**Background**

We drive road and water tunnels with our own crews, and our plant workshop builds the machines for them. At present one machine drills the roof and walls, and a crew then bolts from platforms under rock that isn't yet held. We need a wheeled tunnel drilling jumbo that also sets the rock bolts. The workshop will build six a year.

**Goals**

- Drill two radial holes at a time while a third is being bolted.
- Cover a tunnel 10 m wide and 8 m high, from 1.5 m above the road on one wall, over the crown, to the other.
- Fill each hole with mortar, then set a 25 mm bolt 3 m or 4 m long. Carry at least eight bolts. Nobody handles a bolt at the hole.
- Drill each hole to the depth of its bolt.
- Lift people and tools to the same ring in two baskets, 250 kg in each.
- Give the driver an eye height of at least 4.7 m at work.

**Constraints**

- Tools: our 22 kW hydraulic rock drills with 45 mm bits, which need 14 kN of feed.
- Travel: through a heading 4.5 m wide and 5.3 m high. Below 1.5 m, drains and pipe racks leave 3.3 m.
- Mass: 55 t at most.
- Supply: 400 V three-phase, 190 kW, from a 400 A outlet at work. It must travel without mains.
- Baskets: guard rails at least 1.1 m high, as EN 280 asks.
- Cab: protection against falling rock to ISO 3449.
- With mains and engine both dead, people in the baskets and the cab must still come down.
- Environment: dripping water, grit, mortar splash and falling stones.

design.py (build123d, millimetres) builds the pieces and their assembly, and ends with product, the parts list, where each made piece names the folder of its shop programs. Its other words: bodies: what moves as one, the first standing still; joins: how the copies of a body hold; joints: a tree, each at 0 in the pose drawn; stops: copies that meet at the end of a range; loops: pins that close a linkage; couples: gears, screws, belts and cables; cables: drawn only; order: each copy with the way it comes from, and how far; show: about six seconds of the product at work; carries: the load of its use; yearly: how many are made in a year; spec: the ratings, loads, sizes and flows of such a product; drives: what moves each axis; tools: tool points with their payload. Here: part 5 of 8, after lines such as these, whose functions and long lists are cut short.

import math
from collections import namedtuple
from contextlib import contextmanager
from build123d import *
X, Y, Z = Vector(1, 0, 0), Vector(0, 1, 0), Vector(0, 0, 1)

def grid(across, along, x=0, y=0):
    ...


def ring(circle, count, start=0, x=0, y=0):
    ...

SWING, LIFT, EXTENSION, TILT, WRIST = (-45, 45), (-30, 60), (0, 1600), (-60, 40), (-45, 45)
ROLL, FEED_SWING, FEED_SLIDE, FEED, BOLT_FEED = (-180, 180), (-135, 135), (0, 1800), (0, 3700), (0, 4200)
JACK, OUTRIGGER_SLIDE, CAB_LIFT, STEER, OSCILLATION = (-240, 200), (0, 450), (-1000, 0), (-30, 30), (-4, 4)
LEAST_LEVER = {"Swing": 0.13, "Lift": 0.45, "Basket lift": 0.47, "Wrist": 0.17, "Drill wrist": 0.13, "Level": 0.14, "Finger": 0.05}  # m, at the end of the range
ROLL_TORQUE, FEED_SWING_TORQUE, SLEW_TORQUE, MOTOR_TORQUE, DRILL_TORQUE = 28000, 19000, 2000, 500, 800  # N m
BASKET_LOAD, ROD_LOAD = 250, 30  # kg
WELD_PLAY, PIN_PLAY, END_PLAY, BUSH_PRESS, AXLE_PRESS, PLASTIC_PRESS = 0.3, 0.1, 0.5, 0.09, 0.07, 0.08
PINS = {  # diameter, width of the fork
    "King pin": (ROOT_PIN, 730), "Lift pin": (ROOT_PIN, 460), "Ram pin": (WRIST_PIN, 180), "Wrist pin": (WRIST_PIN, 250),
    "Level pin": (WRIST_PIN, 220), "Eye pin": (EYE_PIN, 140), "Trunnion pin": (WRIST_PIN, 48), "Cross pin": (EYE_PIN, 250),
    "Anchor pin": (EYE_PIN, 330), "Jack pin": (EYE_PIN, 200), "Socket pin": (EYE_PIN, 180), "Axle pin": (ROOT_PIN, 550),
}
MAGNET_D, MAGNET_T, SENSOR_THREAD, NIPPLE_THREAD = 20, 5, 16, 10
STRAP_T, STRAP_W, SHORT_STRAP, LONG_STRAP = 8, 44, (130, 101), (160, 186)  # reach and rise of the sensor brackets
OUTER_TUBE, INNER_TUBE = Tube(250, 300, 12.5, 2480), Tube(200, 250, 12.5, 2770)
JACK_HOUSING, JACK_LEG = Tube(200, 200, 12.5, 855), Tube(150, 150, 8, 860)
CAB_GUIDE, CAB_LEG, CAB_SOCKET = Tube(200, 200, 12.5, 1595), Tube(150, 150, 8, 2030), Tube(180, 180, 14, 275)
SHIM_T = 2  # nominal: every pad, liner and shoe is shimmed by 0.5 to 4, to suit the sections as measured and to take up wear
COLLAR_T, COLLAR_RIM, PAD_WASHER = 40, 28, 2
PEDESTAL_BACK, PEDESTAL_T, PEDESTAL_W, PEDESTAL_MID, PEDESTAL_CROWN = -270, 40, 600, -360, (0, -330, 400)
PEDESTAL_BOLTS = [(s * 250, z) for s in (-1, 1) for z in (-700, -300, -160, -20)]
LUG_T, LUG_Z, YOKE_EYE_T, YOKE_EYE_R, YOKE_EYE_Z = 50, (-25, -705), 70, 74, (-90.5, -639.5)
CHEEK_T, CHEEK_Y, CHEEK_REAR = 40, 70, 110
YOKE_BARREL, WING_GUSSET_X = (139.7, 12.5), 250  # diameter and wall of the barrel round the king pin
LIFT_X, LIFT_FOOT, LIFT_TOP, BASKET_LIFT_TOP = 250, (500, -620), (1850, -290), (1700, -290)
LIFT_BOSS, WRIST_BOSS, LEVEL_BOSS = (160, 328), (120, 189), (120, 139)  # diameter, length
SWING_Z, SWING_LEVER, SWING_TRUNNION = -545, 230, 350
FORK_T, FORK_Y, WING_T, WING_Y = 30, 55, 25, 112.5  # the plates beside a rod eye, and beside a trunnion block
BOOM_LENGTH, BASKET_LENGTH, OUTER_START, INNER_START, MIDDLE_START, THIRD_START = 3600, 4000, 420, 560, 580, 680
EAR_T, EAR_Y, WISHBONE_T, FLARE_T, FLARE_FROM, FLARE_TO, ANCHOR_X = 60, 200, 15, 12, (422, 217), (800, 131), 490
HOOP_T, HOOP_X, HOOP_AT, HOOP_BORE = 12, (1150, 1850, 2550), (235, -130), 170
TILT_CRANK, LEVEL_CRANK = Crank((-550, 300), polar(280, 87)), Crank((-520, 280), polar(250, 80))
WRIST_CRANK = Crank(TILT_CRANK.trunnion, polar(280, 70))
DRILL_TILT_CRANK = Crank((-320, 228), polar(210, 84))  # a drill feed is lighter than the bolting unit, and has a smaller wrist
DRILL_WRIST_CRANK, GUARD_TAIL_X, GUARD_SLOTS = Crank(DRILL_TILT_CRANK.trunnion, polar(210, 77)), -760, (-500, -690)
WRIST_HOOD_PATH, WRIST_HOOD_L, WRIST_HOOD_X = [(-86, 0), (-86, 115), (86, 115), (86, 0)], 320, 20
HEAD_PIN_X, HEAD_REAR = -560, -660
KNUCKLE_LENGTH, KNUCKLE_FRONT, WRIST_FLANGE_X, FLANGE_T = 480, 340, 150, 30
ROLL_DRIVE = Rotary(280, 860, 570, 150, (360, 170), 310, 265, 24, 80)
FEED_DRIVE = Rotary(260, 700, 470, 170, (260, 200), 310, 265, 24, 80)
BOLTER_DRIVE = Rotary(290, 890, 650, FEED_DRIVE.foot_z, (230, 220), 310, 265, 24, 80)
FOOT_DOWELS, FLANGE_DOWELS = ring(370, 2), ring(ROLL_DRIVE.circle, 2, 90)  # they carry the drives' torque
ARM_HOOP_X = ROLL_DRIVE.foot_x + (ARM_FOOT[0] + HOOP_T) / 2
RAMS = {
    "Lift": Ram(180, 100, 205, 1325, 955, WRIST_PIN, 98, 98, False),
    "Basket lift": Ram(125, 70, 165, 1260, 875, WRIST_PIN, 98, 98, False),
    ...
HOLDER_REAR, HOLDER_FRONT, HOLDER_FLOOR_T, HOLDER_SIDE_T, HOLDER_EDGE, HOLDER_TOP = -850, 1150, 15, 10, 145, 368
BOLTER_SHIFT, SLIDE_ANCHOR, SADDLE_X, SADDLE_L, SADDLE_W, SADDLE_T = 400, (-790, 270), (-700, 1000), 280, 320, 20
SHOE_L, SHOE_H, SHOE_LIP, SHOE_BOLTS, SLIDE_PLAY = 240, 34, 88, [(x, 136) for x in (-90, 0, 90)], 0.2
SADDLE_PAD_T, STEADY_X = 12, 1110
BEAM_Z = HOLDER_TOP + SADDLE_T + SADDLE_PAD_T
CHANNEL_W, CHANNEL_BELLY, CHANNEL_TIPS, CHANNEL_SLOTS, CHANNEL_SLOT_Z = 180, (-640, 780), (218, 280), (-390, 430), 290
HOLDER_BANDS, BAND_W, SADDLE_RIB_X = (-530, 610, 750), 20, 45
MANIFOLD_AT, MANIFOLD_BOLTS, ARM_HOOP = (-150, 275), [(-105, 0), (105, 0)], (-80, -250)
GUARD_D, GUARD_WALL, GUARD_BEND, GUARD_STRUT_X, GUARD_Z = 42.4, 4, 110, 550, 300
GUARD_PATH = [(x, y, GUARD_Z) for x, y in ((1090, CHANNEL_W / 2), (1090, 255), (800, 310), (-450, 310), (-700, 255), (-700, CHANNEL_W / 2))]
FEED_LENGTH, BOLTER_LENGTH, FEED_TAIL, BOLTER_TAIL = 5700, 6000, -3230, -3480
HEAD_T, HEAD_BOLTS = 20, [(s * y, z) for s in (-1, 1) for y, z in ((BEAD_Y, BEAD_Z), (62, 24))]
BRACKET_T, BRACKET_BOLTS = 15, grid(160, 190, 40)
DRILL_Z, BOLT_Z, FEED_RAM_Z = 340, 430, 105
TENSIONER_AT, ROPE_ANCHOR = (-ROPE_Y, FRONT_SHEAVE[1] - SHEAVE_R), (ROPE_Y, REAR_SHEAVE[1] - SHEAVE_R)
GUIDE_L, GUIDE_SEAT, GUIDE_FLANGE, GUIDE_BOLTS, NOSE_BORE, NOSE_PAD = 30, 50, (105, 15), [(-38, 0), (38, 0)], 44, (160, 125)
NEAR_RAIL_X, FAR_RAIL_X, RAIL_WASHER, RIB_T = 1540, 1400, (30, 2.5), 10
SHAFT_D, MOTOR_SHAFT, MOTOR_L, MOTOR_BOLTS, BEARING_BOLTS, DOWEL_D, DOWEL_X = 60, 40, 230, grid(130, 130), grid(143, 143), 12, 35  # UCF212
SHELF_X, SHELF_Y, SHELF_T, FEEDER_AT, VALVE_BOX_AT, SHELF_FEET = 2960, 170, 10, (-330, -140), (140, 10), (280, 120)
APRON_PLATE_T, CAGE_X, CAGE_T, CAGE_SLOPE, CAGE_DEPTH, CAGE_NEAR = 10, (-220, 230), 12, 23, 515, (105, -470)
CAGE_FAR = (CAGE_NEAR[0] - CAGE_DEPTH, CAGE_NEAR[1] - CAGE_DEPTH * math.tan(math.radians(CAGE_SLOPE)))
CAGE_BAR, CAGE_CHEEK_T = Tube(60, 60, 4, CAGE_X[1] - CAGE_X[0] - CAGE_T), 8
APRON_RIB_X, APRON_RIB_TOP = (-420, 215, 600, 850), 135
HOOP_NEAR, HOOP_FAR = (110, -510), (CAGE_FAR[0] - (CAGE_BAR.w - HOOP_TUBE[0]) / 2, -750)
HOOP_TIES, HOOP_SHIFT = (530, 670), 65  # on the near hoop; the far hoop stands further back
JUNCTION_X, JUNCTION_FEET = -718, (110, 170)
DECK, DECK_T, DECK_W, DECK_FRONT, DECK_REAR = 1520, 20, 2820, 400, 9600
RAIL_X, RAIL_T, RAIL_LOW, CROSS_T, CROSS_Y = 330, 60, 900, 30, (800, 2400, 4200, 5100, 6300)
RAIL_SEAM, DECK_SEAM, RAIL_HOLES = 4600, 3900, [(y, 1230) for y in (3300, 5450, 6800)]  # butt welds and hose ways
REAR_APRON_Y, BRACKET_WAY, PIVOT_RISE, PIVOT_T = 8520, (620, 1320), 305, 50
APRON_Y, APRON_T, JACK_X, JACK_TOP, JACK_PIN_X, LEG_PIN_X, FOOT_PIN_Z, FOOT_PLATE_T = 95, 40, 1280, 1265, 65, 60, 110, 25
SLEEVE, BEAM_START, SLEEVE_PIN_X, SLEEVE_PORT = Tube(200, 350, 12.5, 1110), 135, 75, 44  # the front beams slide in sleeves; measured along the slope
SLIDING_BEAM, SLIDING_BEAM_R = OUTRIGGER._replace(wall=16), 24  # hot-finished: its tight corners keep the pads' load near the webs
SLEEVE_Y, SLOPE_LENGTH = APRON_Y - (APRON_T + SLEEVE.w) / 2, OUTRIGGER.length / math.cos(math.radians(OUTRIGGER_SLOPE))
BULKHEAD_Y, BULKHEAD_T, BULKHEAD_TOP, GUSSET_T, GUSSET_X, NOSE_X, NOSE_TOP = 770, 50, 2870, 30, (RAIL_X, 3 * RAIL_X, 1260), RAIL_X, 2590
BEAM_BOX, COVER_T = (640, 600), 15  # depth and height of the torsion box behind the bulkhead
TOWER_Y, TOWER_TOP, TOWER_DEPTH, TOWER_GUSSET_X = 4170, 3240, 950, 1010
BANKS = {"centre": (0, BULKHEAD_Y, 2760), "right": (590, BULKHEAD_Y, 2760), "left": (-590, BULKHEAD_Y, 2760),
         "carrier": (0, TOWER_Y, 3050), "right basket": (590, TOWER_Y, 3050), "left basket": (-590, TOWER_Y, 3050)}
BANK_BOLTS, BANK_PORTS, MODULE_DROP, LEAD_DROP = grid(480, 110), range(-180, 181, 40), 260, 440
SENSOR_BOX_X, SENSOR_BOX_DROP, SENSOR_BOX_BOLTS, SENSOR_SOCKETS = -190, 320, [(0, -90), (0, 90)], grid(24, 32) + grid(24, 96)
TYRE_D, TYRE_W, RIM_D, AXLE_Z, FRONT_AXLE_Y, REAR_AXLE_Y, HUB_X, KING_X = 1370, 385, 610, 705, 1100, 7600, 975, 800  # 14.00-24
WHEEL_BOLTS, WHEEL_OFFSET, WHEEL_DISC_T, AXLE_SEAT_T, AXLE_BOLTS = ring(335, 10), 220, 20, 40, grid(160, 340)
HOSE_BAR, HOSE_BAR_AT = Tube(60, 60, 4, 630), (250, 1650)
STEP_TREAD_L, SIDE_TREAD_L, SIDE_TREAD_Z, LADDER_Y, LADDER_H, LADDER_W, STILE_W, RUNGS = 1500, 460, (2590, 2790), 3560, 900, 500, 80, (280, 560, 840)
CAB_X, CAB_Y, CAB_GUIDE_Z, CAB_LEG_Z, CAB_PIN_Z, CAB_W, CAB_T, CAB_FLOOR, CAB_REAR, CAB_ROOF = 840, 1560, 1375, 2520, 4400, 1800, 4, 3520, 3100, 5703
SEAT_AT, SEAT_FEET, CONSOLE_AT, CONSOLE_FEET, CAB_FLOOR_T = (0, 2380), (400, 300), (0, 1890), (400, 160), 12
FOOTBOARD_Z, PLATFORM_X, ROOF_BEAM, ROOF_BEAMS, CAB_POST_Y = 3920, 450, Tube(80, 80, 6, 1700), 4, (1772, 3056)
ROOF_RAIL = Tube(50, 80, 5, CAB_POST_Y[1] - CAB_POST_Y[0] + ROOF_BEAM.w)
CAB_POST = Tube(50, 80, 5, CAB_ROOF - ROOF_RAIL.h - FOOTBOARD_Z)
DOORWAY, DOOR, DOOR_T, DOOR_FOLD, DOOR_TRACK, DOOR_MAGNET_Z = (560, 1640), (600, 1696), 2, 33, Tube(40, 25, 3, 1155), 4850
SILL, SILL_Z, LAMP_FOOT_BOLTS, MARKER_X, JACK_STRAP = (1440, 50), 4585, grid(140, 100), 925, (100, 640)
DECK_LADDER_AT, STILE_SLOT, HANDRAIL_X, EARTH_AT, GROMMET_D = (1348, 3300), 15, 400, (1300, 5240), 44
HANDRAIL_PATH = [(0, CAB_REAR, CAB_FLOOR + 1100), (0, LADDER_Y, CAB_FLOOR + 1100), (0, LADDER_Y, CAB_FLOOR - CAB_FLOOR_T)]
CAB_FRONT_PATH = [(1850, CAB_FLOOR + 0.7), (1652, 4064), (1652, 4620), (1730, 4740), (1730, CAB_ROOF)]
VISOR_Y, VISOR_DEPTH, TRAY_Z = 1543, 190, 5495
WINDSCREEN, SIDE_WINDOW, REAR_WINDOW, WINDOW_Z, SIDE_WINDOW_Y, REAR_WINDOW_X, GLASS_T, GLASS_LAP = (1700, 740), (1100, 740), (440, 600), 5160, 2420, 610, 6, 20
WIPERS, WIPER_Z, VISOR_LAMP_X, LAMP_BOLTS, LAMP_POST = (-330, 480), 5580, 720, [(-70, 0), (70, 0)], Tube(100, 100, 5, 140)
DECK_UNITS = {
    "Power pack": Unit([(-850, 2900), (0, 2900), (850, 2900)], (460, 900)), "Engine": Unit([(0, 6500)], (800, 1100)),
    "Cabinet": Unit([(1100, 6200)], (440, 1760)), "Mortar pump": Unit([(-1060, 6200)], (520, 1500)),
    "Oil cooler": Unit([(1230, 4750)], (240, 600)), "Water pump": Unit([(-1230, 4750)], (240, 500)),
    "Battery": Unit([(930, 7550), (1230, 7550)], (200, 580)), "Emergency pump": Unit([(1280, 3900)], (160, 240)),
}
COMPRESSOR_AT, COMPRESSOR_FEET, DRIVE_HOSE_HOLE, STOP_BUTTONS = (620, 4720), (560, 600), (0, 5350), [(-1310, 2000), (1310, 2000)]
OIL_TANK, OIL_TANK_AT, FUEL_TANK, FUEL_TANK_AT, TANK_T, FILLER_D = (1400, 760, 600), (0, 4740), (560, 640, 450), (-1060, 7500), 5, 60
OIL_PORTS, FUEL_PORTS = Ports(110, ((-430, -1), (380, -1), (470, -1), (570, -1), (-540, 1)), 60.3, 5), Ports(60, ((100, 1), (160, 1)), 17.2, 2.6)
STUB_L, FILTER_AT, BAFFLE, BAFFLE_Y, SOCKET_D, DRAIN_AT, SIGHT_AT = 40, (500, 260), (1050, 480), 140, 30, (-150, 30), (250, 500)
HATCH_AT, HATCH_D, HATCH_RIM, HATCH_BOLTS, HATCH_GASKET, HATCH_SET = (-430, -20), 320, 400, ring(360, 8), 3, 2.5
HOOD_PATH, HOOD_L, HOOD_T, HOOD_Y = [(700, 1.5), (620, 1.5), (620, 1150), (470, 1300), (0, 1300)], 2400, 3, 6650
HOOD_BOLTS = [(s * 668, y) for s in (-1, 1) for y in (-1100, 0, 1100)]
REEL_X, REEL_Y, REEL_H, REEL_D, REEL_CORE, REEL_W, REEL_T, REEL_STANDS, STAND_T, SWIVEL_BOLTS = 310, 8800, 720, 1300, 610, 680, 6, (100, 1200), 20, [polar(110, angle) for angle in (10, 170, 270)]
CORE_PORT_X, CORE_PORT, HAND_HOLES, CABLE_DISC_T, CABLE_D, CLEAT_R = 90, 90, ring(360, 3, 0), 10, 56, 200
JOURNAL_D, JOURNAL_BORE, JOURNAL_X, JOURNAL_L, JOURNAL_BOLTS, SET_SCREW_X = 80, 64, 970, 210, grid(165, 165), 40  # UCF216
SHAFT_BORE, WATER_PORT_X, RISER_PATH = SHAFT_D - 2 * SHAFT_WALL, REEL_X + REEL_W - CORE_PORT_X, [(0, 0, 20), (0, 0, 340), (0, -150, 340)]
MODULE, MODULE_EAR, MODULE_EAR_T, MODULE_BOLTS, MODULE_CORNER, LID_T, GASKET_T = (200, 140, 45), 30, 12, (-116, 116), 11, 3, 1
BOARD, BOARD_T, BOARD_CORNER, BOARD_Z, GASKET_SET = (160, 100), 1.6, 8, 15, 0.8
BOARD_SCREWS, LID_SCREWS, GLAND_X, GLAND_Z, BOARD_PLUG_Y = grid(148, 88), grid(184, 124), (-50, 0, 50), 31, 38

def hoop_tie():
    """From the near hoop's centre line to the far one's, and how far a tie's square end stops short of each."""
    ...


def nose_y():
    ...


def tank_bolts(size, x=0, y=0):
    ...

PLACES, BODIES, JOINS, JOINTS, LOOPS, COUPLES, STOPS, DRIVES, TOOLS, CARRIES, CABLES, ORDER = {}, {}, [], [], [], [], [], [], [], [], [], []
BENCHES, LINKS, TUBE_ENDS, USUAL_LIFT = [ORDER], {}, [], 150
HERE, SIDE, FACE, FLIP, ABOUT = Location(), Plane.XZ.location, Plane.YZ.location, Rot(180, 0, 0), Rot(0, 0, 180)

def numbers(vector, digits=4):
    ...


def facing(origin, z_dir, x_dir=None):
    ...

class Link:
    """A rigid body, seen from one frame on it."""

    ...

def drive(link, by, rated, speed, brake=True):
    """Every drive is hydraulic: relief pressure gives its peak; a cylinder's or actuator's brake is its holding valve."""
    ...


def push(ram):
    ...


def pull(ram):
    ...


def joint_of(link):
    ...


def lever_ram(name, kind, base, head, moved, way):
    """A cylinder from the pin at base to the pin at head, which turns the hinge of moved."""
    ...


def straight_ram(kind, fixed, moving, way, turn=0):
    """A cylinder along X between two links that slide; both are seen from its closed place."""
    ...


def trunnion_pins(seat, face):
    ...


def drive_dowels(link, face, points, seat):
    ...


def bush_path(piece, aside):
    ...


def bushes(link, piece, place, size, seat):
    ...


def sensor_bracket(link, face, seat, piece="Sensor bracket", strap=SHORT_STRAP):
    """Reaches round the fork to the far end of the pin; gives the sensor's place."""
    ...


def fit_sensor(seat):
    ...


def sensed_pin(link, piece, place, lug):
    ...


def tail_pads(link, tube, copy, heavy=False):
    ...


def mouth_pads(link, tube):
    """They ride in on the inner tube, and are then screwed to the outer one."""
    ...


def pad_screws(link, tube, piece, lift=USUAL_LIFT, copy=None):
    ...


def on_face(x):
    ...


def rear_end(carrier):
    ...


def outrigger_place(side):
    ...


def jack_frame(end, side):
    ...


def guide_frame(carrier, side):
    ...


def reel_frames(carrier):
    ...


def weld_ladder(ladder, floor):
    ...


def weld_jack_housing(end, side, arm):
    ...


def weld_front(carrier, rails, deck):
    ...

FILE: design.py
def weld_frame(carrier):
    put = carrier.put
    front = [put("Front rail", on_face(-RAIL_X))]
    rear = [put("Rear rail", on_face(-RAIL_X), X, weld=front)]
    crosses = [put("Cross plate", Pos(0, y, (DECK - DECK_T + RAIL_LOW) / 2) * SIDE, X, weld=front if y < RAIL_SEAM else rear) for y in CROSS_Y]
    crosses += carrier.pair("Pivot plate", Pos(0, REAR_AXLE_Y, AXLE_Z + PIVOT_RISE) * ABOUT * SIDE, (PINS["Axle pin"][1] - PIVOT_T) / 2, -X, weld=rear)
    front.append(put("Front rail", on_face(RAIL_X), weld=crosses[:3]))
    rear.append(put("Rear rail", on_face(RAIL_X), weld=[front[1], *crosses[3:]]))
    for side, rail in zip((-1, 1), front):
        put("Axle seat", Pos(side * RAIL_X, FRONT_AXLE_Y, RAIL_LOW - AXLE_SEAT_T / 2), -Z, weld=rail)
    deck = put("Front deck", Pos(0, 0, DECK - DECK_T / 2), weld=[*front, *crosses[:2]])
    rear_deck = put("Rear deck", Pos(0, 0, DECK - DECK_T / 2), weld=[deck, *front, *rear, *crosses[2:]])
    for y in CROSS_Y[1:]:
        for turn, rail in zip((ABOUT, HERE), front if y < RAIL_SEAM else rear):
            put("Deck bracket", Pos(0, y, 0) * turn * SIDE, -Y, weld=[rail, deck if y < DECK_SEAM else rear_deck])
    weld_front(carrier, front, deck)
    end = rear_end(carrier)
    arms = [end.put("Apron", Pos(0, APRON_Y, 0) * SIDE, weld=rear)]
    for side in (1, -1):
        arms.append(end.put("Outrigger", outrigger_place(side), -side * Y, weld=arms))
        weld_jack_housing(end, side, arms[-1])
    wall = put("Bulkhead", Pos(0, BULKHEAD_Y + BULKHEAD_T / 2, 0) * SIDE, Y, weld=deck)
    behind, places = Pos(0, BULKHEAD_Y + BULKHEAD_T, DECK), sorted(side * x for side in (-1, 1) for x in GUSSET_X)
    ribs = [put("Bulkhead gusset", behind * on_face(x), X, weld=[deck, wall]) for x in places]
    covers = [put("Box cover" if 0 < k < 4 else "Box end cover", behind * on_face(sum(places[k:k + 2]) / 2), Y * BEAM_BOX[0] * 2, weld=[deck, wall, *ribs[k:k + 2]])
              for k in range(len(places) - 1)]
    cheeks = carrier.pair("Nose cheek", FACE, NOSE_X, Y, weld=[deck, wall])
    put("Hose bar", Pos(-HOSE_BAR.length / 2, *HOSE_BAR_AT), -400 * Y, weld=cheeks)
    nose = put("Nose plate", Pos(0, nose_y() + BULKHEAD_T / 2, 0) * SIDE, weld=cheeks)
    put("Nose top", Pos(0, (BULKHEAD_Y + nose_y() + BULKHEAD_T) / 2, NOSE_TOP + DECK_T / 2), weld=[*cheeks, nose, wall])
    put("Hose shelf", FACE, Y, weld=wall)
    for side in (-1, 1):
        weld_ladder(carrier.at(Pos(side * DECK_LADDER_AT[0], DECK_LADDER_AT[1], DECK) * Rot(0, 0, 90)), deck)
        guide = guide_frame(carrier, side).put("Cab guide", way=X * CAB_GUIDE.length, weld=[deck, covers[2 + side]])
        for z in SIDE_TREAD_Z:
            put("Side tread", Pos(side * (CAB_X + (CAB_GUIDE.w + SIDE_TREAD_L) / 2), CAB_Y, z) * FACE, side * Z, weld=guide)
    tower = put("Tower plate", Pos(0, TOWER_Y + BULKHEAD_T / 2, 0) * SIDE, Y, weld=rear_deck)
    gussets = carrier.pair("Tower gusset", Pos(0, TOWER_Y + BULKHEAD_T + TOWER_DEPTH / 2, (TOWER_TOP + DECK) / 2) * FACE, TOWER_GUSSET_X, Y, weld=[rear_deck, tower])
    put("Tower top", Pos(0, 0, TOWER_TOP + DECK_T / 2), weld=[tower, *gussets])
    for reel, stand in zip(reel_frames(carrier).values(), ("Cable stand", "Reel stand")):
        reel.put("Reel motor stand", on_face(REEL_STANDS[0] - STAND_T / 2), Y, weld=rear_deck)
        reel.put(stand, on_face(REEL_STANDS[1] + STAND_T / 2), Y, weld=rear_deck)


def fit_jack(name, housing):
    size = RAMS["Jack"]
    leg = housing.slide(name, (JACK_HOUSING.length, 0, 0), JACK)
    ankle = leg.at(Pos(JACK_TOP - FOOT_PIN_Z, 0, 0))
    foot = Link(name, Pos(ankle.frame.position))
    tube = ankle.at(Pos(LEG_PIN_X - JACK_LEG.length, 0, 0) * Rot(90, 0, 0))
    with leg.bench("leg", X * JACK_HOUSING.length):
        tail_pads(tube, JACK_LEG, tube.put("Jack leg"))
        pair = straight_ram("Jack", housing.at(Pos(JACK_PIN_X, 0, 0)), leg.at(Pos(JACK_PIN_X - JACK[0], 0, 0)), -X, 90)
        with foot.bench("foot", -Z):
            sole = foot.put("Foot plate", Pos(0, 0, FOOT_PLATE_T / 2 - FOOT_PIN_Z))
            foot.pair("Foot lug", SIDE, (JACK_LEG.w + WING_T) / 2 + END_PLAY, Y, weld=sole)
        foot.pin("Jack pin", SIDE * Pos(0, 0, END_PLAY))
        mouth_pads(housing, JACK_HOUSING)
    housing.pin("Jack pin", Pos(JACK_PIN_X, 0, 0))
    pad_screws(housing, JACK_HOUSING, "Jack housing", 80 if name.startswith("front") else 400)
    drive(leg, pair, push(size), 50)


def fit_outrigger(carrier, name, side):
    """The beam slides out with its jack drawn up, and widens the jacks' span from 2560 to 3440."""
    level, size = Pos(0, SLEEVE_Y, 0), RAMS["Outrigger"]
    sleeve = carrier.at(level * outrigger_place(side))
    beam = sleeve.slide(name + " outrigger", (SLEEVE.length, 0, 0), OUTRIGGER_SLIDE)
    end, tail, pin_place = Link(beam.name, level), beam.at(Pos(BEAM_START, 0, 0)), Pos(SLEEVE_PIN_X, 0, 0) * (HERE if side > 0 else FLIP) * SIDE
    LINKS[name + " jack top"] = end.at(Pos(side * JACK_X, 0, JACK_TOP))
    joint_of(beam)["after"] = {name + " jack": JACK[0]}
    with beam.bench("beam", X * SLEEVE.length):
        tube = tail.put("Outrigger beam")
        weld_jack_housing(end, side, tube)
        pair = straight_ram("Outrigger", sleeve.at(pin_place), beam.at(pin_place), -X)
        beam.put("Beam dowel", pin_place * Pos(size.closed, 0, 0), Z * SLEEVE.w, press=tube)
        tail_pads(tail, SLIDING_BEAM, tube, heavy=True)
        mouth_pads(sleeve, SLEEVE)
    sleeve.pin("Jack pin", pin_place)
    pad_screws(sleeve, SLEEVE, "Outrigger sleeve", copy=f"Outrigger sleeve-{1 if side > 0 else 2}")
    drive(beam, pair, pull(size), 100)
    fit_jack(name + " jack", jack_frame(end, side))


def fit_wheel(hub, place, name):
    with hub.bench(name, X * TYRE_D):
        rim = hub.put("Rim", place)
        hub.put("Tyre", place * Pos(WHEEL_OFFSET, 0, 0), X * TYRE_W, press=rim)  # air pressure seats the beads


def fit_axles(carrier):
    front, hanger = [carrier.at(Pos(0, y, AXLE_Z)) for y in (FRONT_AXLE_Y, REAR_AXLE_Y)]
    rear = LINKS["rear axle"] = hanger.hinge("rear axle", (0, 0, PIVOT_RISE), Y, OSCILLATION).at(Pos(0, 0, -PIVOT_RISE))
    joint_of(rear)["holds_by"] = "load"  # it follows the ruts and humps of the tunnel's floor
    wheels = front.hinge("front wheels", (0, 0, 0), X)
    drive(wheels, [front.put("Front axle", way=-Z), wheels.put("Front hubs", way=None)], 90000, 230)
    beam, hubs = rear.put("Rear axle", ABOUT, -2 * PIVOT_RISE * Z), []
    STOPS.extend({"joint": rear.name, "at": end, "between": [beam, rail]} for end, rail in zip(OSCILLATION, ("Rear rail-2", "Rear rail-1")))
    for name, turn in (("right", HERE), ("left", ABOUT)):
        knuckle = rear.at(turn).hinge(f"{name} steering", (KING_X, 0, 0), Z, STEER)
        hubs.append(knuckle.hinge(f"{name} rear wheel", (0, 0, 0), X))
        stub = knuckle.put("Steering knuckle", way=None)
        drive(knuckle, [beam, stub], 14000, 10)
        drive(hubs[-1], [stub, hubs[-1].put("Rear hub", way=None)], 25000, 230)
    hanger.pin("Axle pin", Pos(0, 0, PIVOT_RISE) * ABOUT * SIDE)
    front.bolts("M24x80", Pos(0, 0, RAIL_LOW - AXLE_SEAT_T - 50 - AXLE_Z) * FLIP, [(s * RAIL_X + x, y) for s in (-1, 1) for x, y in AXLE_BOLTS])
    for name, turn in (("right", HERE), ("left", ABOUT)):
        twin = wheels.at(turn * Pos(HUB_X + WHEEL_DISC_T, 0, 0))
        fit_wheel(twin, ABOUT, name + " inner")
        fit_wheel(twin, HERE, name + " outer")
        twin.bolts("M24x80", on_face(WHEEL_DISC_T), WHEEL_BOLTS)
    for hub_link in hubs:
        fit_wheel(hub_link, Pos(HUB_X - KING_X, 0, 0), "rim")
        hub_link.bolts("M24x65", on_face(HUB_X - KING_X + WHEEL_DISC_T), WHEEL_BOLTS)


def fit_module(wall, name):
    height = MODULE[2]
    with wall.bench(name + " module", Z):
        wall.put("Module case")
        wall.put("Boom board", Pos(0, 0, BOARD_Z))
        wall.bolts("M4x8", Pos(0, 0, BOARD_Z + BOARD_T), BOARD_SCREWS, "Screw")
        for x in GLAND_X:
            wall.put("Gland", facing((x, MODULE[1] / 2, GLAND_Z), Y))
        wall.put("Module gasket", Pos(0, 0, height + GASKET_T / 2))
        wall.put("Module lid", Pos(0, 0, height + GASKET_SET + LID_T / 2))
        wall.bolts("M5x12", Pos(0, 0, height + GASKET_SET + LID_T), LID_SCREWS, "Screw")
    wall.bolts("M10x25", Pos(0, 0, MODULE_EAR_T), [(x, 0) for x in MODULE_BOLTS], lift=USUAL_LIFT)


def fit_tank(deck, name, size, ports):
    oil, top = name == "Oil tank", deck.at(Pos(0, 0, SHELF_T + size[2] + TANK_T / 2))
    with deck.bench(name.lower(), Y * (size[1] + USUAL_LIFT) if oil else Z):
        base = deck.put(name + " base", Pos(0, 0, SHELF_T / 2))
        if oil:
            deck.put("Tank baffle", Pos((size[0] - BAFFLE[0]) / 2, BAFFLE_Y, SHELF_T + BAFFLE[1] / 2) * SIDE, Y, weld=base)
        shell = deck.put(name + " shell", Pos(0, 0, SHELF_T) * FACE, Y * size[2], weld=base)
        deck.pair(name + " end", Pos(0, 0, SHELF_T) * FACE, (size[0] + TANK_T) / 2, weld=[base, shell])
        for x, side in ports.places:
            deck.put(name + " stub", facing((x, side * (size[1] + TANK_T) / 2, SHELF_T + ports.height), Z, side * Y), X, weld=shell)
        # Only the necks and sockets are welded; their lids, plugs and glasses unscrew
        for piece, (x, z) in [("Drain plug", DRAIN_AT)] + [("Sight glass", SIGHT_AT)] * oil:
            deck.put(piece, facing((x, (size[1] + TANK_T) / 2, SHELF_T + z), Y), weld=shell)
        for piece, at in [("Filler cap", (0, 0))] + [("Return filter", FILTER_AT)] * oil:
            top.put(piece, Pos(*at), Z * size[2], weld=shell)
        if oil:
            hatch = top.at(Pos(*HATCH_AT, HEAD_T))
            hatch.put("Hatch ring", Pos(0, 0, -HEAD_T / 2), weld=shell)
            hatch.put("Hatch gasket", Pos(0, 0, HATCH_GASKET / 2))
            hatch.put("Hatch cover", Pos(0, 0, HATCH_SET + STRAP_T / 2))
            hatch.bolts("M10x25", Pos(0, 0, HATCH_SET + STRAP_T), HATCH_BOLTS)
    deck.bolts("M16x45", Pos(0, 0, SHELF_T), tank_bolts(size), lift=size[2] + 300)


def weld_water_drum(reel):
    shaft = reel.put("Reel shaft", Pos(MOTOR_L, 0, 0))
    inner = reel.put("Reel disc", on_face(REEL_X - REEL_T / 2), -Z, weld=shaft)
    core = reel.put("Reel core", Pos(REEL_X + REEL_W, 0, 0) * ABOUT, -X * REEL_D, weld=inner)
    port = reel.at(Pos(WATER_PORT_X, 0, 0))
    riser = port.put("Water riser", way=Z * REEL_CORE, weld=shaft)
    port.put("Hose coupling", facing(RISER_PATH[-1], Z, -Y), X, weld=riser)
    reel.put("Reel disc", on_face(REEL_X + REEL_W + REEL_T / 2), weld=[shaft, core])
    return shaft


def weld_cable_drum(reel):
    """It is its own axle, so that the cable has the room inside it for an easy bend."""
    stub = reel.put("Stub shaft", Pos(MOTOR_L, 0, 0))
    inner = reel.put("Reel disc", on_face(REEL_X - REEL_T / 2), weld=stub)
    reel.put("Cable cleat", Pos(REEL_X, -CLEAT_R, 0), X, weld=inner)
    core = reel.put("Reel core", Pos(REEL_X, 0, 0), X * REEL_D, weld=inner)
    outer = reel.put("Cable disc", on_face(REEL_X + REEL_W + CABLE_DISC_T / 2), weld=core)
    reel.put("Cable journal", on_face(JOURNAL_X), weld=outer)
    return stub


def fit_reel(name, stands):
    motor, mains = stands.at(Pos(REEL_STANDS[0], 0, REEL_H)), name == "cable reel"
    bearing = stands.at(Pos(REEL_STANDS[1], 0, REEL_H) * ABOUT)
    reel = motor.hinge(name, (0, 0, 0), X)
    with reel.bench("drum", Z * REEL_D):
        shaft = weld_cable_drum(reel) if mains else weld_water_drum(reel)
        pair = [motor.put("Orbit motor", way=-X), reel.put("Orbit shaft", way=None)]
        reel.put("Dowel", Pos(MOTOR_L + DOWEL_X, 0, -SHAFT_D / 2), press=[shaft, pair[1]])
        bearing.put("Journal bearing" if mains else "Flange bearing", way=-X * JOURNAL_L)
    motor.spanner_bolts("M12x30", on_face(15), MOTOR_BOLTS)
    if mains:
        bearing.spanner_bolts("M20x40", on_face(22), JOURNAL_BOLTS)
    else:
        bearing.spanner_bolts("M16x45", on_face(18), BEARING_BOLTS)
    outside = stands.at(Pos(REEL_STANDS[1] + STAND_T, 0, REEL_H))
    kind = "Slip ring" if mains else "Water swivel"
    outside.put(kind, way=X)
    Link(name, outside.frame).put(kind + " rotor", way=None)
    if mains:
        Link(name, outside.frame).put("Set screw M8x12", Pos(SET_SCREW_X, 0, JOURNAL_D / 2 + 12))
    outside.bolts("M10x25", on_face(12), SWIVEL_BOLTS)
    drive(reel, pair, MOTOR_TORQUE, 120)


def fit_deck(carrier):
    deck = carrier.at(Pos(0, 0, DECK))
    for name, (x, y, z) in BANKS.items():
        bank = carrier.at(Pos(x, y, z) * SIDE)
        bank.put("Valve bank", way=[10 * Z, math.copysign(DECK_W / 2, x) * X])
        bank.bolts("M12x30", Pos(0, 0, 15), BANK_BOLTS, lift=USUAL_LIFT)
        fit_module(carrier.at(facing((x, y + BULKHEAD_T, z - MODULE_DROP), Y, X)), name)
        if name != "carrier":
            box = LINKS[name + " sensor box"] = carrier.at(facing((x + SENSOR_BOX_X, y + BULKHEAD_T, z - SENSOR_BOX_DROP), Y, X))
            box.put("Sensor box")
            box.bolts("M10x25", Pos(0, 0, 12), SENSOR_BOX_BOLTS, lift=USUAL_LIFT)
    fit_tank(deck.at(Pos(*OIL_TANK_AT)), "Oil tank", OIL_TANK, OIL_PORTS)
    fit_tank(deck.at(Pos(*FUEL_TANK_AT)), "Fuel tank", FUEL_TANK, FUEL_PORTS)
    for piece, unit in DECK_UNITS.items():
        for place in unit.places:
            deck.put(piece, Pos(*place))
            deck.bolts("M16x45", Pos(*place, 20), grid(*unit.feet))
    roof = carrier.at(Pos(*COMPRESSOR_AT, TOWER_TOP + DECK_T))
    roof.put("Compressor")
    roof.bolts("M16x45", Pos(0, 0, 20), grid(*COMPRESSOR_FEET))
    with deck.bench("hood", Z * HOOD_L):
        half = deck.put("Hood half", Pos(0, HOOD_Y, 0) * SIDE)
        deck.put("Hood half", Pos(0, HOOD_Y, 0) * ABOUT * SIDE, X, weld=half)
    deck.bolts("M10x20", Pos(0, HOOD_Y, HOOD_T), HOOD_BOLTS)
    for place in STOP_BUTTONS:
        deck.put("Stop button", Pos(*place))
        deck.bolts("M10x25", Pos(*place, 12), LAMP_BOLTS)
    deck.put("Earth lug", Pos(*EARTH_AT))
    deck.bolts("M10x20", Pos(0, 0, 3), [EARTH_AT])
    for name, stands in reel_frames(carrier).items():
        fit_reel(name, stands)


def fit_lamp(link, way):
    link.put("Work lamp", way=way)
    link.put("Lamp lens", way=None)


def door_frame(cab):
    """On the footboard, under the middle of the shut door."""
    return cab.at(Pos(0, CAB_REAR - CAB_T - DOOR_TRACK.w / 2, FOOTBOARD_Z))


def weld_cab_frame(cab, board, face, sides):
    """Posts and roof beams stand against falling rock (ISO 3449); gives the beams, and the posts at which the door stops."""
    x, top, (front, rear) = (CAB_W - CAB_POST.w) / 2, CAB_ROOF - ROOF_RAIL.h / 2, CAB_POST_Y
    shut, posts, rails = -DOOR[0] / 2 - MAGNET_T, [], []
    for side in (-1, 1):
        posts += [cab.put("Cab post", facing((side * x, y, FOOTBOARD_Z), Y, Z), X * CAB_W, weld=[board, sides[side < 0]]) for y in CAB_POST_Y]
        cab.put("Post web", on_face(side * x), [-200 * side * Z, 300 * X, CAB_W * Y], weld=[face, posts[-2]])
        rails.append(cab.put("Roof rail", facing((side * x, front - ROOF_BEAM.w / 2, top), Z, Y), weld=posts[-2:]))
    jamb = cab.put("Cab post", facing((shut - CAB_POST.w / 2, rear, FOOTBOARD_Z), Y, Z), X * CAB_W, weld=board)
    sill = door_frame(cab)
    sill.put("Door track", Pos(shut, 0, 0), Z * CAB_W, weld=board)
    door = sill.slide("cab door", (0, 0, DOOR_TRACK.wall), (0, DOOR_TRACK.length + 2 * shut))
    door.put("Cab door", Pos(0, 0, DOOR_TRACK.wall + DOOR[1] / 2), Z * CAB_W)
    lintel = sill.put("Door track", Pos(shut, 0, CAB_POST.length) * FLIP, -Z, weld=[jamb, posts[-1]])
    beams = [cab.put("Roof beam", Pos(-ROOF_BEAM.length / 2, front + (rear - front) * k / (ROOF_BEAMS - 1), top), weld=rails + [jamb, lintel] * (k == ROOF_BEAMS - 1))
             for k in range(ROOF_BEAMS)]
    return beams, (jamb, posts[-1])


def fit_door(cab, jambs):
    """It slides inside the back wall; a magnet holds it at each end. Gives what moves when it is opened."""
    sill, door, edge, leaf = door_frame(cab), LINKS["cab door"], DOOR[0] / 2 + MAGNET_T, "Cab door-1"
    pane = door.put("Rear pane", Pos(0, DOOR_FOLD / 2 - DOOR_T - GLASS_T / 2, WINDOW_Z - FOOTBOARD_Z) * SIDE, 300 * Z, glue=leaf)
    for x, way, jamb, end in zip((-edge, DOOR_TRACK.length - edge), (X, -X), jambs, joint_of(door)["range"]):
        magnet = sill.put("Magnet", facing((x, -2, DOOR_MAGNET_Z - FOOTBOARD_Z), way, Y), -300 * X, glue=jamb)
        STOPS.append({"joint": door.name, "at": end, "between": [leaf, magnet]})
    return dict.fromkeys((leaf, pane), [end, 0, 0])


def fit_cab(carrier):
    carrier.joint("cab lift", "slide", (CAB_X, CAB_Y, CAB_LEG_Z), Z, CAB_LIFT, 0)
    cab, top = Link("cab lift", HERE), CAB_LEG_Z + CAB_LEG.length
    screen_y, lamp_z = CAB_FRONT_PATH[-1][0] - CAB_T / 2, top + DECK_T + RIB_T + LAMP_POST.length + BRACKET_T
    with cab.bench("cab", Z * CAB_LEG.length):
        floor = cab.put("Cab floor", Pos(0, 0, CAB_FLOOR - CAB_FLOOR_T / 2))
        front = cab.put("Cab front", FACE, Y, weld=floor)
        back = cab.put("Cab back", Pos(0, CAB_REAR - CAB_T / 2, 0) * SIDE, Y, weld=floor)
        board = cab.put("Footboard", Pos(0, 0, FOOTBOARD_Z - CAB_FLOOR_T / 2), X * CAB_W, weld=back)
        sides = cab.pair("Cab side", FACE, (CAB_W + CAB_T) / 2, weld=[floor, front, back, board])
        frame, jambs = weld_cab_frame(cab, board, front, sides)
        roof = cab.put("Cab roof", FACE, Y, weld=[*sides, back, *frame])
        weld_ladder(cab.at(Pos(0, LADDER_Y, CAB_FLOOR - CAB_FLOOR_T)), floor)
        for side, turn in ((1, HERE), (-1, ABOUT)):
            rail = cab.at(Pos(side * HANDRAIL_X, 0, 0))
            TUBE_ENDS.append((rail.at(facing(HANDRAIL_PATH[-1], -Z, Y)), "Rail plug", rail.put("Handrail", weld=[floor, back])))
            brow = cab.at(Pos(0, VISOR_Y, 0) * turn * SIDE)
            brow.put("Visor tray", way=side * Z * 2 * VISOR_DEPTH, weld=brow.put("Visor", way=side * Z, weld=roof))
            guide = guide_frame(carrier, side)
            post = Link(cab.name, guide.frame * Pos(-CAB_GUIDE_Z, 0, 0))
            socket = post.put("Cab socket", Pos(top - CAB_SOCKET.length, 0, 0), -Z, weld=[sides[side < 0], front])
            post.put("Socket cap", on_face(top + DECK_T / 2) * Rot(0, 0, 90), weld=socket)
            collar = post.put("Socket collar", on_face(top - CAB_SOCKET.length - BRACKET_T / 2), -Z, weld=socket)
            leg = post.at(Pos(CAB_LEG_Z, 0, 0))
            tail_pads(leg, CAB_LEG, leg.put("Cab leg", way=-X * CAB_LEG.length, weld=collar))
            pair = straight_ram("Cab", guide.at(Pos(JACK_PIN_X, 0, 0)), post.at(Pos(CAB_PIN_Z - RAMS["Cab"].closed, 0, 0)), -X)
            post.pin("Socket pin", Pos(CAB_PIN_Z, 0, 0))
            mouth_pads(guide, CAB_GUIDE)
        for side in (1, -1):
            lamp = cab.at(Pos(side * CAB_X, CAB_Y, lamp_z))
            foot = cab.at(Pos(side * CAB_X, CAB_Y, top + DECK_T + RIB_T))
            with foot.bench(f"lamp post {side}", -2 * USUAL_LIFT * Y):
                stem = foot.put("Lamp post", facing((0, 0, 0), X, Z), X, weld=foot.put("Lamp foot", Pos(0, 0, -RIB_T / 2)))
                lamp.put("Lamp hood", SIDE, Y, weld=lamp.put("Lamp seat", Pos(0, 0, -BRACKET_T / 2), weld=stem))
                fit_lamp(lamp, -Y)
                lamp.bolts("M10x20", Pos(0, 0, 6), LAMP_BOLTS, lift=USUAL_LIFT + 50)
            for out in (-1, 1):
                foot.bolts("M10x25", HERE, [point for point in LAMP_FOOT_BOLTS if point[0] * out > 0], then=[300 * out * X])
            marker = cab.at(Pos(side * MARKER_X, VISOR_Y, TRAY_Z + CAB_T / 2))
            marker.put("Marker lamp", way=[20 * Z, -250 * Y])
            marker.put("Nut M10", Pos(0, 0, -CAB_T) * FLIP)
            lamp = cab.at(Pos(side * VISOR_LAMP_X, VISOR_Y, TRAY_Z + CAB_T / 2))
            fit_lamp(lamp, -Y)
            lamp.bolts("M10x20", Pos(0, 0, -CAB_T) * FLIP, LAMP_BOLTS)
            lamp.bolts("M10", Pos(0, 0, 6), LAMP_BOLTS, "Nut", USUAL_LIFT)
            cab.put("Grommet", Pos(side * VISOR_LAMP_X, CAB_FRONT_PATH[-1][0], WIPER_Z) * SIDE, -Z, snap=front)
            cab.put("Rear pane", Pos(side * REAR_WINDOW_X, CAB_REAR + GLASS_T / 2, WINDOW_Z) * SIDE, -Z, glue=back)
        cab.put("Windscreen", Pos(0, screen_y - GLASS_T / 2, WINDOW_Z) * SIDE, X, glue=front)
        cab.put("Sill strip", Pos(0, CAB_FRONT_PATH[1][0] - (CAB_T + DOOR_T) / 2, SILL_Z) * SIDE, glue=front)
        for x in WIPERS:
            cab.put("Wiper", Pos(x, screen_y, WIPER_Z) * SIDE, [34 * Z, -100 * Y, 300 * Z])
            cab.put("Nut M16", facing((x, screen_y + CAB_T, WIPER_Z), Y, X), [300 * Z, 400 * Y])
        opened, doorway = fit_door(cab, jambs), [-17 * X, Y * CAB_W]
        for piece, place, pattern in (("Console", CONSOLE_AT, CONSOLE_FEET), ("Seat", SEAT_AT, SEAT_FEET)):
            cab.put(piece, Pos(*place, FOOTBOARD_Z), [100 * Z, *doorway])
            cab.bolts("M10x25", Pos(*place, FOOTBOARD_Z + 12), grid(*pattern), lift=100, then=doorway)
            for step in BENCHES[-1][-2:]:
                step["aside"] = opened
        for side, wall in zip((1, -1), sides):
            cab.put("Side pane", Pos(side * (CAB_W / 2 + CAB_T + GLASS_T / 2), SIDE_WINDOW_Y, WINDOW_Z) * FACE, side * Z, glue=wall)
    for side in (1, -1):
        guide_frame(carrier, side).pin("Jack pin", Pos(JACK_PIN_X, 0, 0))
        pad_screws(guide_frame(carrier, side), CAB_GUIDE, "Cab guide", 450)
    drive(cab, pair, 2 * push(RAMS["Cab"]), 100)
    CARRIES.append({"on": ["Seat-1"], "newtons": 1000})


# ---------------------------------------------------------------- Boom roots
def fit_root(name, pose, swing, lift):
    """Pedestal and yoke; gives the boom's link."""
    pedestal = LINKS["carrier"].at(Pos(*pose.root) * Rot(0, 0, -90))
    LINKS[name + " pedestal"] = pedestal
    with pedestal.bench(name + " pedestal", X):
        back = pedestal.put("Pedestal plate", on_face(PEDESTAL_BACK + PEDESTAL_T / 2))
        for side in (-1, 1):
            pedestal.pair("Swing lug", Pos(0, side * SWING_LEVER, SWING_Z), FORK_Y, X, weld=back)
        for z in LUG_Z:
            pedestal.put("Pedestal lug", Pos(0, 0, z), X, weld=back)
    pedestal.bolts("M24x80", on_face(PEDESTAL_BACK + PEDESTAL_T), PEDESTAL_BOLTS, lift=400)
    yoke = pedestal.hinge(name + " swing", (0, 0, 0), Z, swing, pose.swing)
    pivot = Pos(LIFT_X, 0, 0) * SIDE
    with yoke.bench("yoke", X):
        post = yoke.put("Yoke barrel", facing((0, 0, YOKE_EYE_Z[1] + YOKE_EYE_T / 2), Y, Z))
        eyes = [yoke.put("Yoke eye", Pos(0, 0, z), -X, weld=post) for z in YOKE_EYE_Z]
        cheeks = yoke.pair("Yoke cheek", SIDE, CHEEK_Y, weld=[post, *eyes])
        hub_copy = yoke.put("Lift boss", pivot * Rot(0, 0, 90), Z * LIFT_BOSS[1], weld=cheeks)
        for turn, about, cheek in zip((FLIP, HERE), (ABOUT, HERE), cheeks):
            wings = yoke.pair("Yoke wing", Pos(0, 0, SWING_Z) * turn, WING_Y, Y, weld=cheek)
            yoke.put("Wing gusset", Pos(WING_GUSSET_X, 0, 0) * about * FACE, X, weld=[cheek, wings[turn is FLIP]])
        swing_sensor = sensor_bracket(yoke, YOKE_EYE_T / 2 - YOKE_EYE_Z[1], eyes[1])
        lift_sensor = sensor_bracket(yoke.at(pivot * Rot(0, 0, 228)), CHEEK_Y + CHEEK_T / 2, cheeks[1], "Lift sensor bracket", LONG_STRAP)
        for z, turn, eye in zip(YOKE_EYE_Z, (HERE, FLIP), eyes):
            yoke.put("Root bush", Pos(0, 0, z) * turn * Pos(0, 0, YOKE_EYE_T / 2), bush_path("Root bush", -X), press=eye)
            yoke.put("Grease nipple", facing((0, YOKE_EYE_R, z), Y))
        bushes(yoke, "Root bush", pivot * Rot(0, 0, 90), LIFT_BOSS, hub_copy)
        fit_sensor(swing_sensor)
        fit_sensor(lift_sensor)
    sensed_pin(pedestal, "King pin", Pos(0, 0, sum(LUG_Z) / 2), "Pedestal lug")
    return yoke.hinge(name + " lift", (LIFT_X, 0, 0), -Y, lift, pose.lift)

def fit_swing_rams(name, speed):
    pedestal, yoke = LINKS[name + " pedestal"], LINKS[name + " swing"]
    for side, label in ((1, "first"), (-1, "second")):
        base, head = yoke.at(Pos(SWING_TRUNNION, side * SWING_LEVER, SWING_Z)), pedestal.at(Pos(0, side * SWING_LEVER, SWING_Z))
        pair = lever_ram(f"{name} {label} swing", "Swing", base, head, yoke, -350 * side * Y)
        trunnion_pins(base, WING_Y + WING_T / 2)
        head.pin("Eye pin", HERE)
    drive(yoke, pair, (push(RAMS["Swing"]) + pull(RAMS["Swing"])) * LEAST_LEVER["Swing"], speed)


def weld_outer_boom(boom, piece, tube, top, hose_side):
    outer = boom.put(piece, Pos(OUTER_START, 0, 0))
    bones = boom.pair("Wishbone", HERE, (tube.h + WISHBONE_T) / 2, weld=outer)
    boom.pair("Boom ear", SIDE, EAR_Y, -X, weld=bones)
    start, end = Vector(FLARE_FROM), Vector(FLARE_TO)
    for turn in (HERE, FLIP):
        boom.put("Flare plate", turn * facing((start + end) / 2, Z.cross(end - start), end - start), weld=bones)
    boom.pair("Lift lug", SIDE * Pos(*top), CHEEK_Y, -Y, weld=bones[1])
    boom.put("Outer collar", on_face(OUTER_START + tube.length - COLLAR_T / 2), weld=outer)
    for x in HOOP_X if hose_side else ():
        boom.put("Hose hoop", Pos(x, 0, 0) * (HERE if hose_side > 0 else ABOUT) * FACE, X, weld=outer)


def hang_boom(name, kind, top, speed):
    yoke, boom = LINKS[name + " swing"], LINKS[name + " lift"]
    sensed_pin(boom, "Lift pin", SIDE, "Boom ear")
    base, head = boom.at(SIDE * Pos(*top)), yoke.at(SIDE * Pos(*LIFT_FOOT))
    pair = lever_ram(boom.name, kind, base.at(FLIP), head, boom, -Y)
    base.pin("Ram pin", HERE)
    head.pin("Ram pin", HERE)
    drive(boom, pair, push(RAMS[kind]) * LEAST_LEVER[kind], speed)
    fit_swing_rams(name, speed)


def fit_head_ram(kind, fixed, moving, crank, face):
    """The trunnion cylinder of a wrist hinge; both links are seen from the hinge, in the plane of its plates."""
    base, head = fixed.at(Pos(*crank.trunnion)), moving.at(Pos(*crank.eye))
    pair = lever_ram(moving.name, kind, base, head, moving, Y)
    trunnion_pins(base, face)
    head.pin("Eye pin", Pos(0, 0, WING_T - FORK_T) if kind == "Level" else HERE)
    drive(moving, pair, pull(RAMS[kind]) * LEAST_LEVER[kind], 8)


# ---------------------------------------------------------------- Working booms
def sized(name, piece):
    """The drill booms have a lighter form of some of the bolting boom's pieces."""
    return piece if name == "centre" else "Drill " + piece.lower()


def fit_boom(name, pose):
    side = -1 if name == "left" else 1
    boom = fit_root(name, pose, SWING, LIFT)
    inner = boom.slide(name + " extension", (OUTER_START + OUTER_TUBE.length, 0, 0), EXTENSION, pose.extension)
    tip = inner.at(Pos(BOOM_LENGTH, 0, 0))
    with boom.bench("boom", X):
        weld_outer_boom(boom, "Outer tube", OUTER_TUBE, LIFT_TOP, -side)
        with inner.bench("tube", X * BOOM_LENGTH):
            tube = inner.put("Inner tube", Pos(INNER_START, 0, 0))
            inner.put("Inner tube cap", on_face(INNER_START + INNER_TUBE.length + 5), weld=tube)
            tip.pair(sized(name, "Head plate"), SIDE, WING_Y, weld=tube)
            tail_pads(inner.at(Pos(INNER_START, 0, 0)), INNER_TUBE, tube, heavy=True)
            pair = straight_ram("Extension", boom.at(Pos(ANCHOR_X, 0, 0)), inner.at(Pos(ANCHOR_X, 0, 0)), -X, 90)
            tip.pin("Cross pin", SIDE * Pos(HEAD_PIN_X, 0))
            mouth_pads(boom.at(Pos(OUTER_START, 0, 0)), OUTER_TUBE)
        boom.pin("Anchor pin", Pos(ANCHOR_X, 0, 0))
        pad_screws(boom.at(Pos(OUTER_START, 0, 0)), OUTER_TUBE, "Outer tube")
    hang_boom(name, "Lift", LIFT_TOP, 5)
    drive(inner, pair, pull(RAMS["Extension"]), 200)
    holder = fit_wrist(name, pose, tip, side)
    fit_holder(name, pose, holder.at(Pos(-BOLTER_SHIFT, 0, 0)) if name == "centre" else holder, side)


def fit_wrist(name, pose, tip, side):
    hand, bolter, cheek_face, plate_face = 1 if name == "right" else -1, name == "centre", FORK_Y + FORK_T / 2, WING_Y + WING_T / 2
    mirror_turn, sensor_up = (HERE, FLIP) if hand > 0 else (FLIP, HERE)
    tilt_pin = (FLIP if side > 0 else HERE) * SIDE
    knuckle = tip.hinge(name + " tilt", (0, 0, 0), -Y, TILT, pose.tilt)
    fork = knuckle.at(Pos(KNUCKLE_LENGTH, 0, 0) * mirror_turn)
    with knuckle.bench("knuckle", X):
        hub_copy = knuckle.put("Wrist boss", SIDE * Rot(0, 0, -90) * (FLIP if side > 0 else HERE))
        cheeks = knuckle.pair(sized(name, "Knuckle cheek"), SIDE, FORK_Y, weld=hub_copy)
        plates = fork.pair(sized(name, "Knuckle plate"), HERE, WING_Y, weld=cheeks)
        knuckle.put("Wrist hood", Pos(KNUCKLE_LENGTH + WRIST_HOOD_X, 0, plate_face) * FACE, Y, weld=plates[hand < 0])
        sensor = sensor_bracket(knuckle.at(tilt_pin), cheek_face, cheeks[side < 0])
        bushes(knuckle, "Wrist bush", SIDE * Rot(0, 0, -90), WRIST_BOSS, hub_copy)
        fit_sensor(sensor)
    sensed_pin(tip, "Wrist pin", tilt_pin, sized(name, "Head plate"))
    fit_head_ram(sized(name, "Wrist"), tip.at(SIDE), knuckle.at(SIDE), TILT_CRANK if bolter else DRILL_TILT_CRANK, plate_face)
    wrist = fork.hinge(name + " wrist swing", (0, 0, 0), hand * Z, WRIST, pose.wrist)
    flange = wrist.at(Pos(WRIST_FLANGE_X + FLANGE_T, 0, 0) * mirror_turn)
    roll = flange.hinge(name + " roll", (0, 0, 0), X, ROLL, pose.roll)
    housing = roll.at(Rot(-90 * side, 0, 0))
    with wrist.bench("wrist", X):
        hub_copy = wrist.put("Wrist boss", Rot(0, 0, -90) * sensor_up)
        cheeks = wrist.pair(sized(name, "Wrist cheek"), HERE, FORK_Y, weld=hub_copy)
        seat = flange.put("Drive flange", on_face(-FLANGE_T / 2), weld=cheeks)
        sensor = sensor_bracket(wrist.at(sensor_up), cheek_face, cheeks[hand < 0])
        drive_dowels(flange, FACE, FLANGE_DOWELS, seat)
        bushes(wrist, "Wrist bush", Rot(0, 0, -90), WRIST_BOSS, hub_copy)
        drive(roll, [flange.put("Roll shaft", way=X), housing.put("Roll housing", way=None)], ROLL_TORQUE, 15)
        flange.spanner_bolts("M24x65", on_face(-FLANGE_T) * FLIP, ring(ROLL_DRIVE.circle, 6))
        fit_sensor(sensor)
    sensed_pin(fork, "Wrist pin", sensor_up, sized(name, "Knuckle plate"))
    fit_head_ram(sized(name, "Wrist"), fork, wrist, WRIST_CRANK if bolter else DRILL_WRIST_CRANK, plate_face)
    kind, size, torque = ("Bolter swing", BOLTER_DRIVE, ROLL_TORQUE) if bolter else ("Feed swing", FEED_DRIVE, FEED_SWING_TORQUE)
    arm = housing.at(Pos(ROLL_DRIVE.foot_x, 0, ROLL_DRIVE.foot_z))
    reach = (ROLL_DRIVE.foot_x, side * (ROLL_DRIVE.foot_z + 2 * FLANGE_T + size.foot_x), 0)
    holder = roll.hinge(name + " feed swing", reach, -Y, FEED_SWING, pose.feed_swing)
    to_drive = Rot(0, 0, 90 * side) * Pos(-size.foot_x, 0, 0)
    flange = roll.at(Pos(*reach) * to_drive)
    with arm.bench("swing drive", Z):
        foot = arm.put("Arm foot", Pos(0, 0, FLANGE_T / 2))
        roll.put("Arm hoop", Pos(ARM_HOOP_X, 0, 0) * (HERE if side > 0 else ABOUT) * FACE, -Y, weld=foot)
        drive_dowels(flange, FACE, FLANGE_DOWELS, flange.put("Drive flange", on_face(-FLANGE_T / 2), weld=foot))
        drive_dowels(arm, FLIP, FOOT_DOWELS, foot)
        pair = [flange.put(kind + " shaft", way=X), holder.put(kind + " housing", to_drive, None)]
        flange.bolts("M24x65", on_face(-FLANGE_T) * FLIP, ring(size.circle, 6))
    arm.spanner_bolts("M24x65", Pos(0, 0, FLANGE_T), grid(*ROLL_DRIVE.foot_bolts))
    drive(holder, pair, torque, 10)
    return holder


def weld_channel(holder, seat):
    channel = holder.put("Holder channel", FACE, Y, weld=seat)
    holder.put("Slide steady", on_face(STEADY_X), weld=channel)
    for x in SADDLE_X:
        saddle = holder.put("Saddle", Pos(x, 0, HOLDER_TOP + SADDLE_T / 2), weld=channel)
        for turn in (HERE, ABOUT):
            holder.pair("Saddle rib", Pos(x, 0, 0) * turn * FACE, SADDLE_RIB_X, X, weld=[channel, saddle])
    return channel, saddle


def weld_drill_holder(holder, side):
    channel, _ = weld_channel(holder, holder.put("Holder seat", Pos(0, 0, FEED_DRIVE.foot_z + HOLDER_FLOOR_T / 2)))
    for x in HOLDER_BANDS:
        holder.put("Holder band", on_face(x), -300 * Y, weld=channel)
    outside = holder.at(HERE if side > 0 else Pos(0, 0, 2 * GUARD_Z) * FLIP)
    strut = outside.put("Guard strut", facing((GUARD_STRUT_X, *GUARD_PATH[0][1:]), Z, Y), X, weld=channel)
    outside.put("Holder guard", way=Y, weld=[channel, strut])


def weld_bolter_holder(holder):
    floor = holder.put("Holder floor", Pos(0, 0, FEED_DRIVE.foot_z + HOLDER_FLOOR_T / 2))
    channel, front_saddle = weld_channel(holder, floor)
    # Two ribs stand on the floor and hold the channel's flanks where its belly ends
    x, z = SADDLE_X[1] - (SADDLE_L + RIB_T) / 2, FEED_DRIVE.foot_z + HOLDER_FLOOR_T + APRON_RIB_TOP
    for side in (1, -1):
        holder.put("Apron rib", facing((x, side * CHANNEL_W / 2, z), -side * X, side * Y), X, weld=[floor, channel, front_saddle])
    weld_cage(holder, floor)


def fit_holder(name, pose, holder, side):
    bolter, low = name == "centre", FEED_DRIVE.foot_z
    LINKS[name + " holder"] = holder
    with holder.bench("holder", [20 * Z, 900 * side * Y]):
        weld_bolter_holder(holder) if bolter else weld_drill_holder(holder, side)
    holder.bolts("M24x65", Pos(BOLTER_SHIFT * bolter, 0, low + HOLDER_FLOOR_T), grid(*reversed((BOLTER_DRIVE if bolter else FEED_DRIVE).foot_bolts)))
    sliding = holder.slide(name + " feed slide", (0, 0, BEAM_Z), FEED_SLIDE)
    anchor = SIDE * Pos(*SLIDE_ANCHOR)
    drive(sliding, straight_ram("Slide", holder.at(anchor), sliding.at(anchor), -X), pull(RAMS["Slide"]), 200)
    holder.pin("Socket pin", anchor)
    for x in SADDLE_X:
        holder.put("Saddle pad", Pos(x, 0, BEAM_Z - SADDLE_PAD_T / 2))
    feed = LINKS[name + " beam"] = sliding.at(Pos(BOLTER_TAIL if bolter else FEED_TAIL, 0, BEAM_Z + SLIDE_PLAY / 2))
    eye = sliding.at(anchor * Pos(RAMS["Slide"].closed, 0))
    with feed.bench("beam", Z):
        string = fit_feed(name, pose, feed, eye, bolter)
    for x in SADDLE_X:
        for turn in (HERE, ABOUT):
            holder.put("Shoe shim", Pos(x, 0, BEAM_Z + SHIM_T / 2) * turn, Y)
            holder.put("Guide shoe", Pos(x, 0, BEAM_Z + SHIM_T) * turn, Y)
            holder.bolts("M16x65", Pos(x, 0, BEAM_Z + SHIM_T + SHOE_H) * turn, SHOE_BOLTS, then=[70 * Y, 250 * Z])
    eye.bolts("M20x40", on_face(HEAD_T), [(0, 0)])
    front = fit_bolter(feed) if bolter else fit_drill_string(feed, string)
    feed.put("Port block", facing((-HEAD_T, 0, FEED_RAM_Z), -X, Z))
    feed.bolts("M12", Pos(0, *TENSIONER_AT) * on_face(-HEAD_T) * FLIP, [(0, 0)], "Nut", USUAL_LIFT)
    collar_at = feed.point(BOLTER_LENGTH + HEAD_T, 0, BOLT_Z) if bolter else feed.point(FEED_LENGTH + HEAD_T, 0, DRILL_Z)
    TOOLS.append({"on": front, "at": numbers(collar_at), "payload_kg": ROD_LOAD})
    if not bolter:
        wall = holder.at(facing((MANIFOLD_AT[0], side * CHANNEL_W / 2, MANIFOLD_AT[1]), side * Y, X))
        wall.put("Feed manifold", way=[30 * Z, -300 * side * Y])
        wall.bolts("M10x25", Pos(0, 0, 12), MANIFOLD_BOLTS)


def weld_cage(holder, floor):
    """The railed frame that guards the hoses of the bolting unit."""
    apron_copy = holder.put("Cage apron", Pos(0, HOLDER_EDGE + APRON_PLATE_T / 2, 0) * SIDE, -Z, weld=floor)
    for x in APRON_RIB_X:
        holder.put("Apron rib", Pos(x, HOLDER_EDGE + APRON_PLATE_T, 0) * FACE, X, weld=apron_copy)
    holder.put("Hose bail", way=Y, weld=apron_copy)
    wall, half = holder.put("Cage wall", on_face(CAGE_X[1]), -Y, weld=floor), CAGE_BAR.w / 2
    rear, front = CAGE_X[0] + CAGE_T / 2, CAGE_X[1] - CAGE_T / 2
    bars = [holder.put("Cage bar", Pos(rear, *at), -X, weld=wall) for at in (CAGE_NEAR, CAGE_FAR)]
    posts = [holder.put("Cage bar", facing((rear + half, y, z + half), X, Z), -Z, weld=bar) for (y, z), bar in zip((CAGE_NEAR, CAGE_FAR), bars)]
    for x in (front - half, rear + half):
        holder.put("Cage rafter", Pos(x, *CAGE_NEAR) * Rot(0, 0, -90) * Rot(0, CAGE_SLOPE, 0) * Pos(half / math.cos(math.radians(CAGE_SLOPE)), 0, 0), -Y * CAGE_BAR.length, weld=bars)
    holder.put("Cage frame", on_face(CAGE_X[0]), -Y, weld=[floor, *bars, *posts])
    cheek = holder.put("Cage cheek", Pos(0, CAGE_FAR[0] - half - CAGE_CHEEK_T / 2, 0) * SIDE, weld=wall)
    hoops, (span, short) = [holder.put("Near hoop", way=-Z, weld=[floor, wall]), holder.put("Far hoop", way=-Z, weld=cheek)], hoop_tie()
    for x in HOOP_TIES:
        holder.put("Hoop tie", facing((x, *HOOP_NEAR), X.cross(span), span) * Pos(short, 0, 0), weld=hoops)
    holder.put("Box guard", way=-Z, weld=floor)
    box = holder.at(Pos(JUNCTION_X, 0, FEED_DRIVE.foot_z) * FLIP)
    box.put("Junction box", way=Y)
    box.bolts("M10x25", Pos(0, 0, 12), grid(*JUNCTION_FEET))


def fit_guide_bush(link, x):
    seat = link.at(Pos(x, 0, DRILL_Z) * FACE)
    seat.put("Guide bush")
    seat.bolts("M10", Pos(0, 0, GUIDE_FLANGE[1]), GUIDE_BOLTS, "Wide washer")
    seat.bolts("M10x35", Pos(0, 0, GUIDE_FLANGE[1] + RAIL_WASHER[1]), GUIDE_BOLTS)
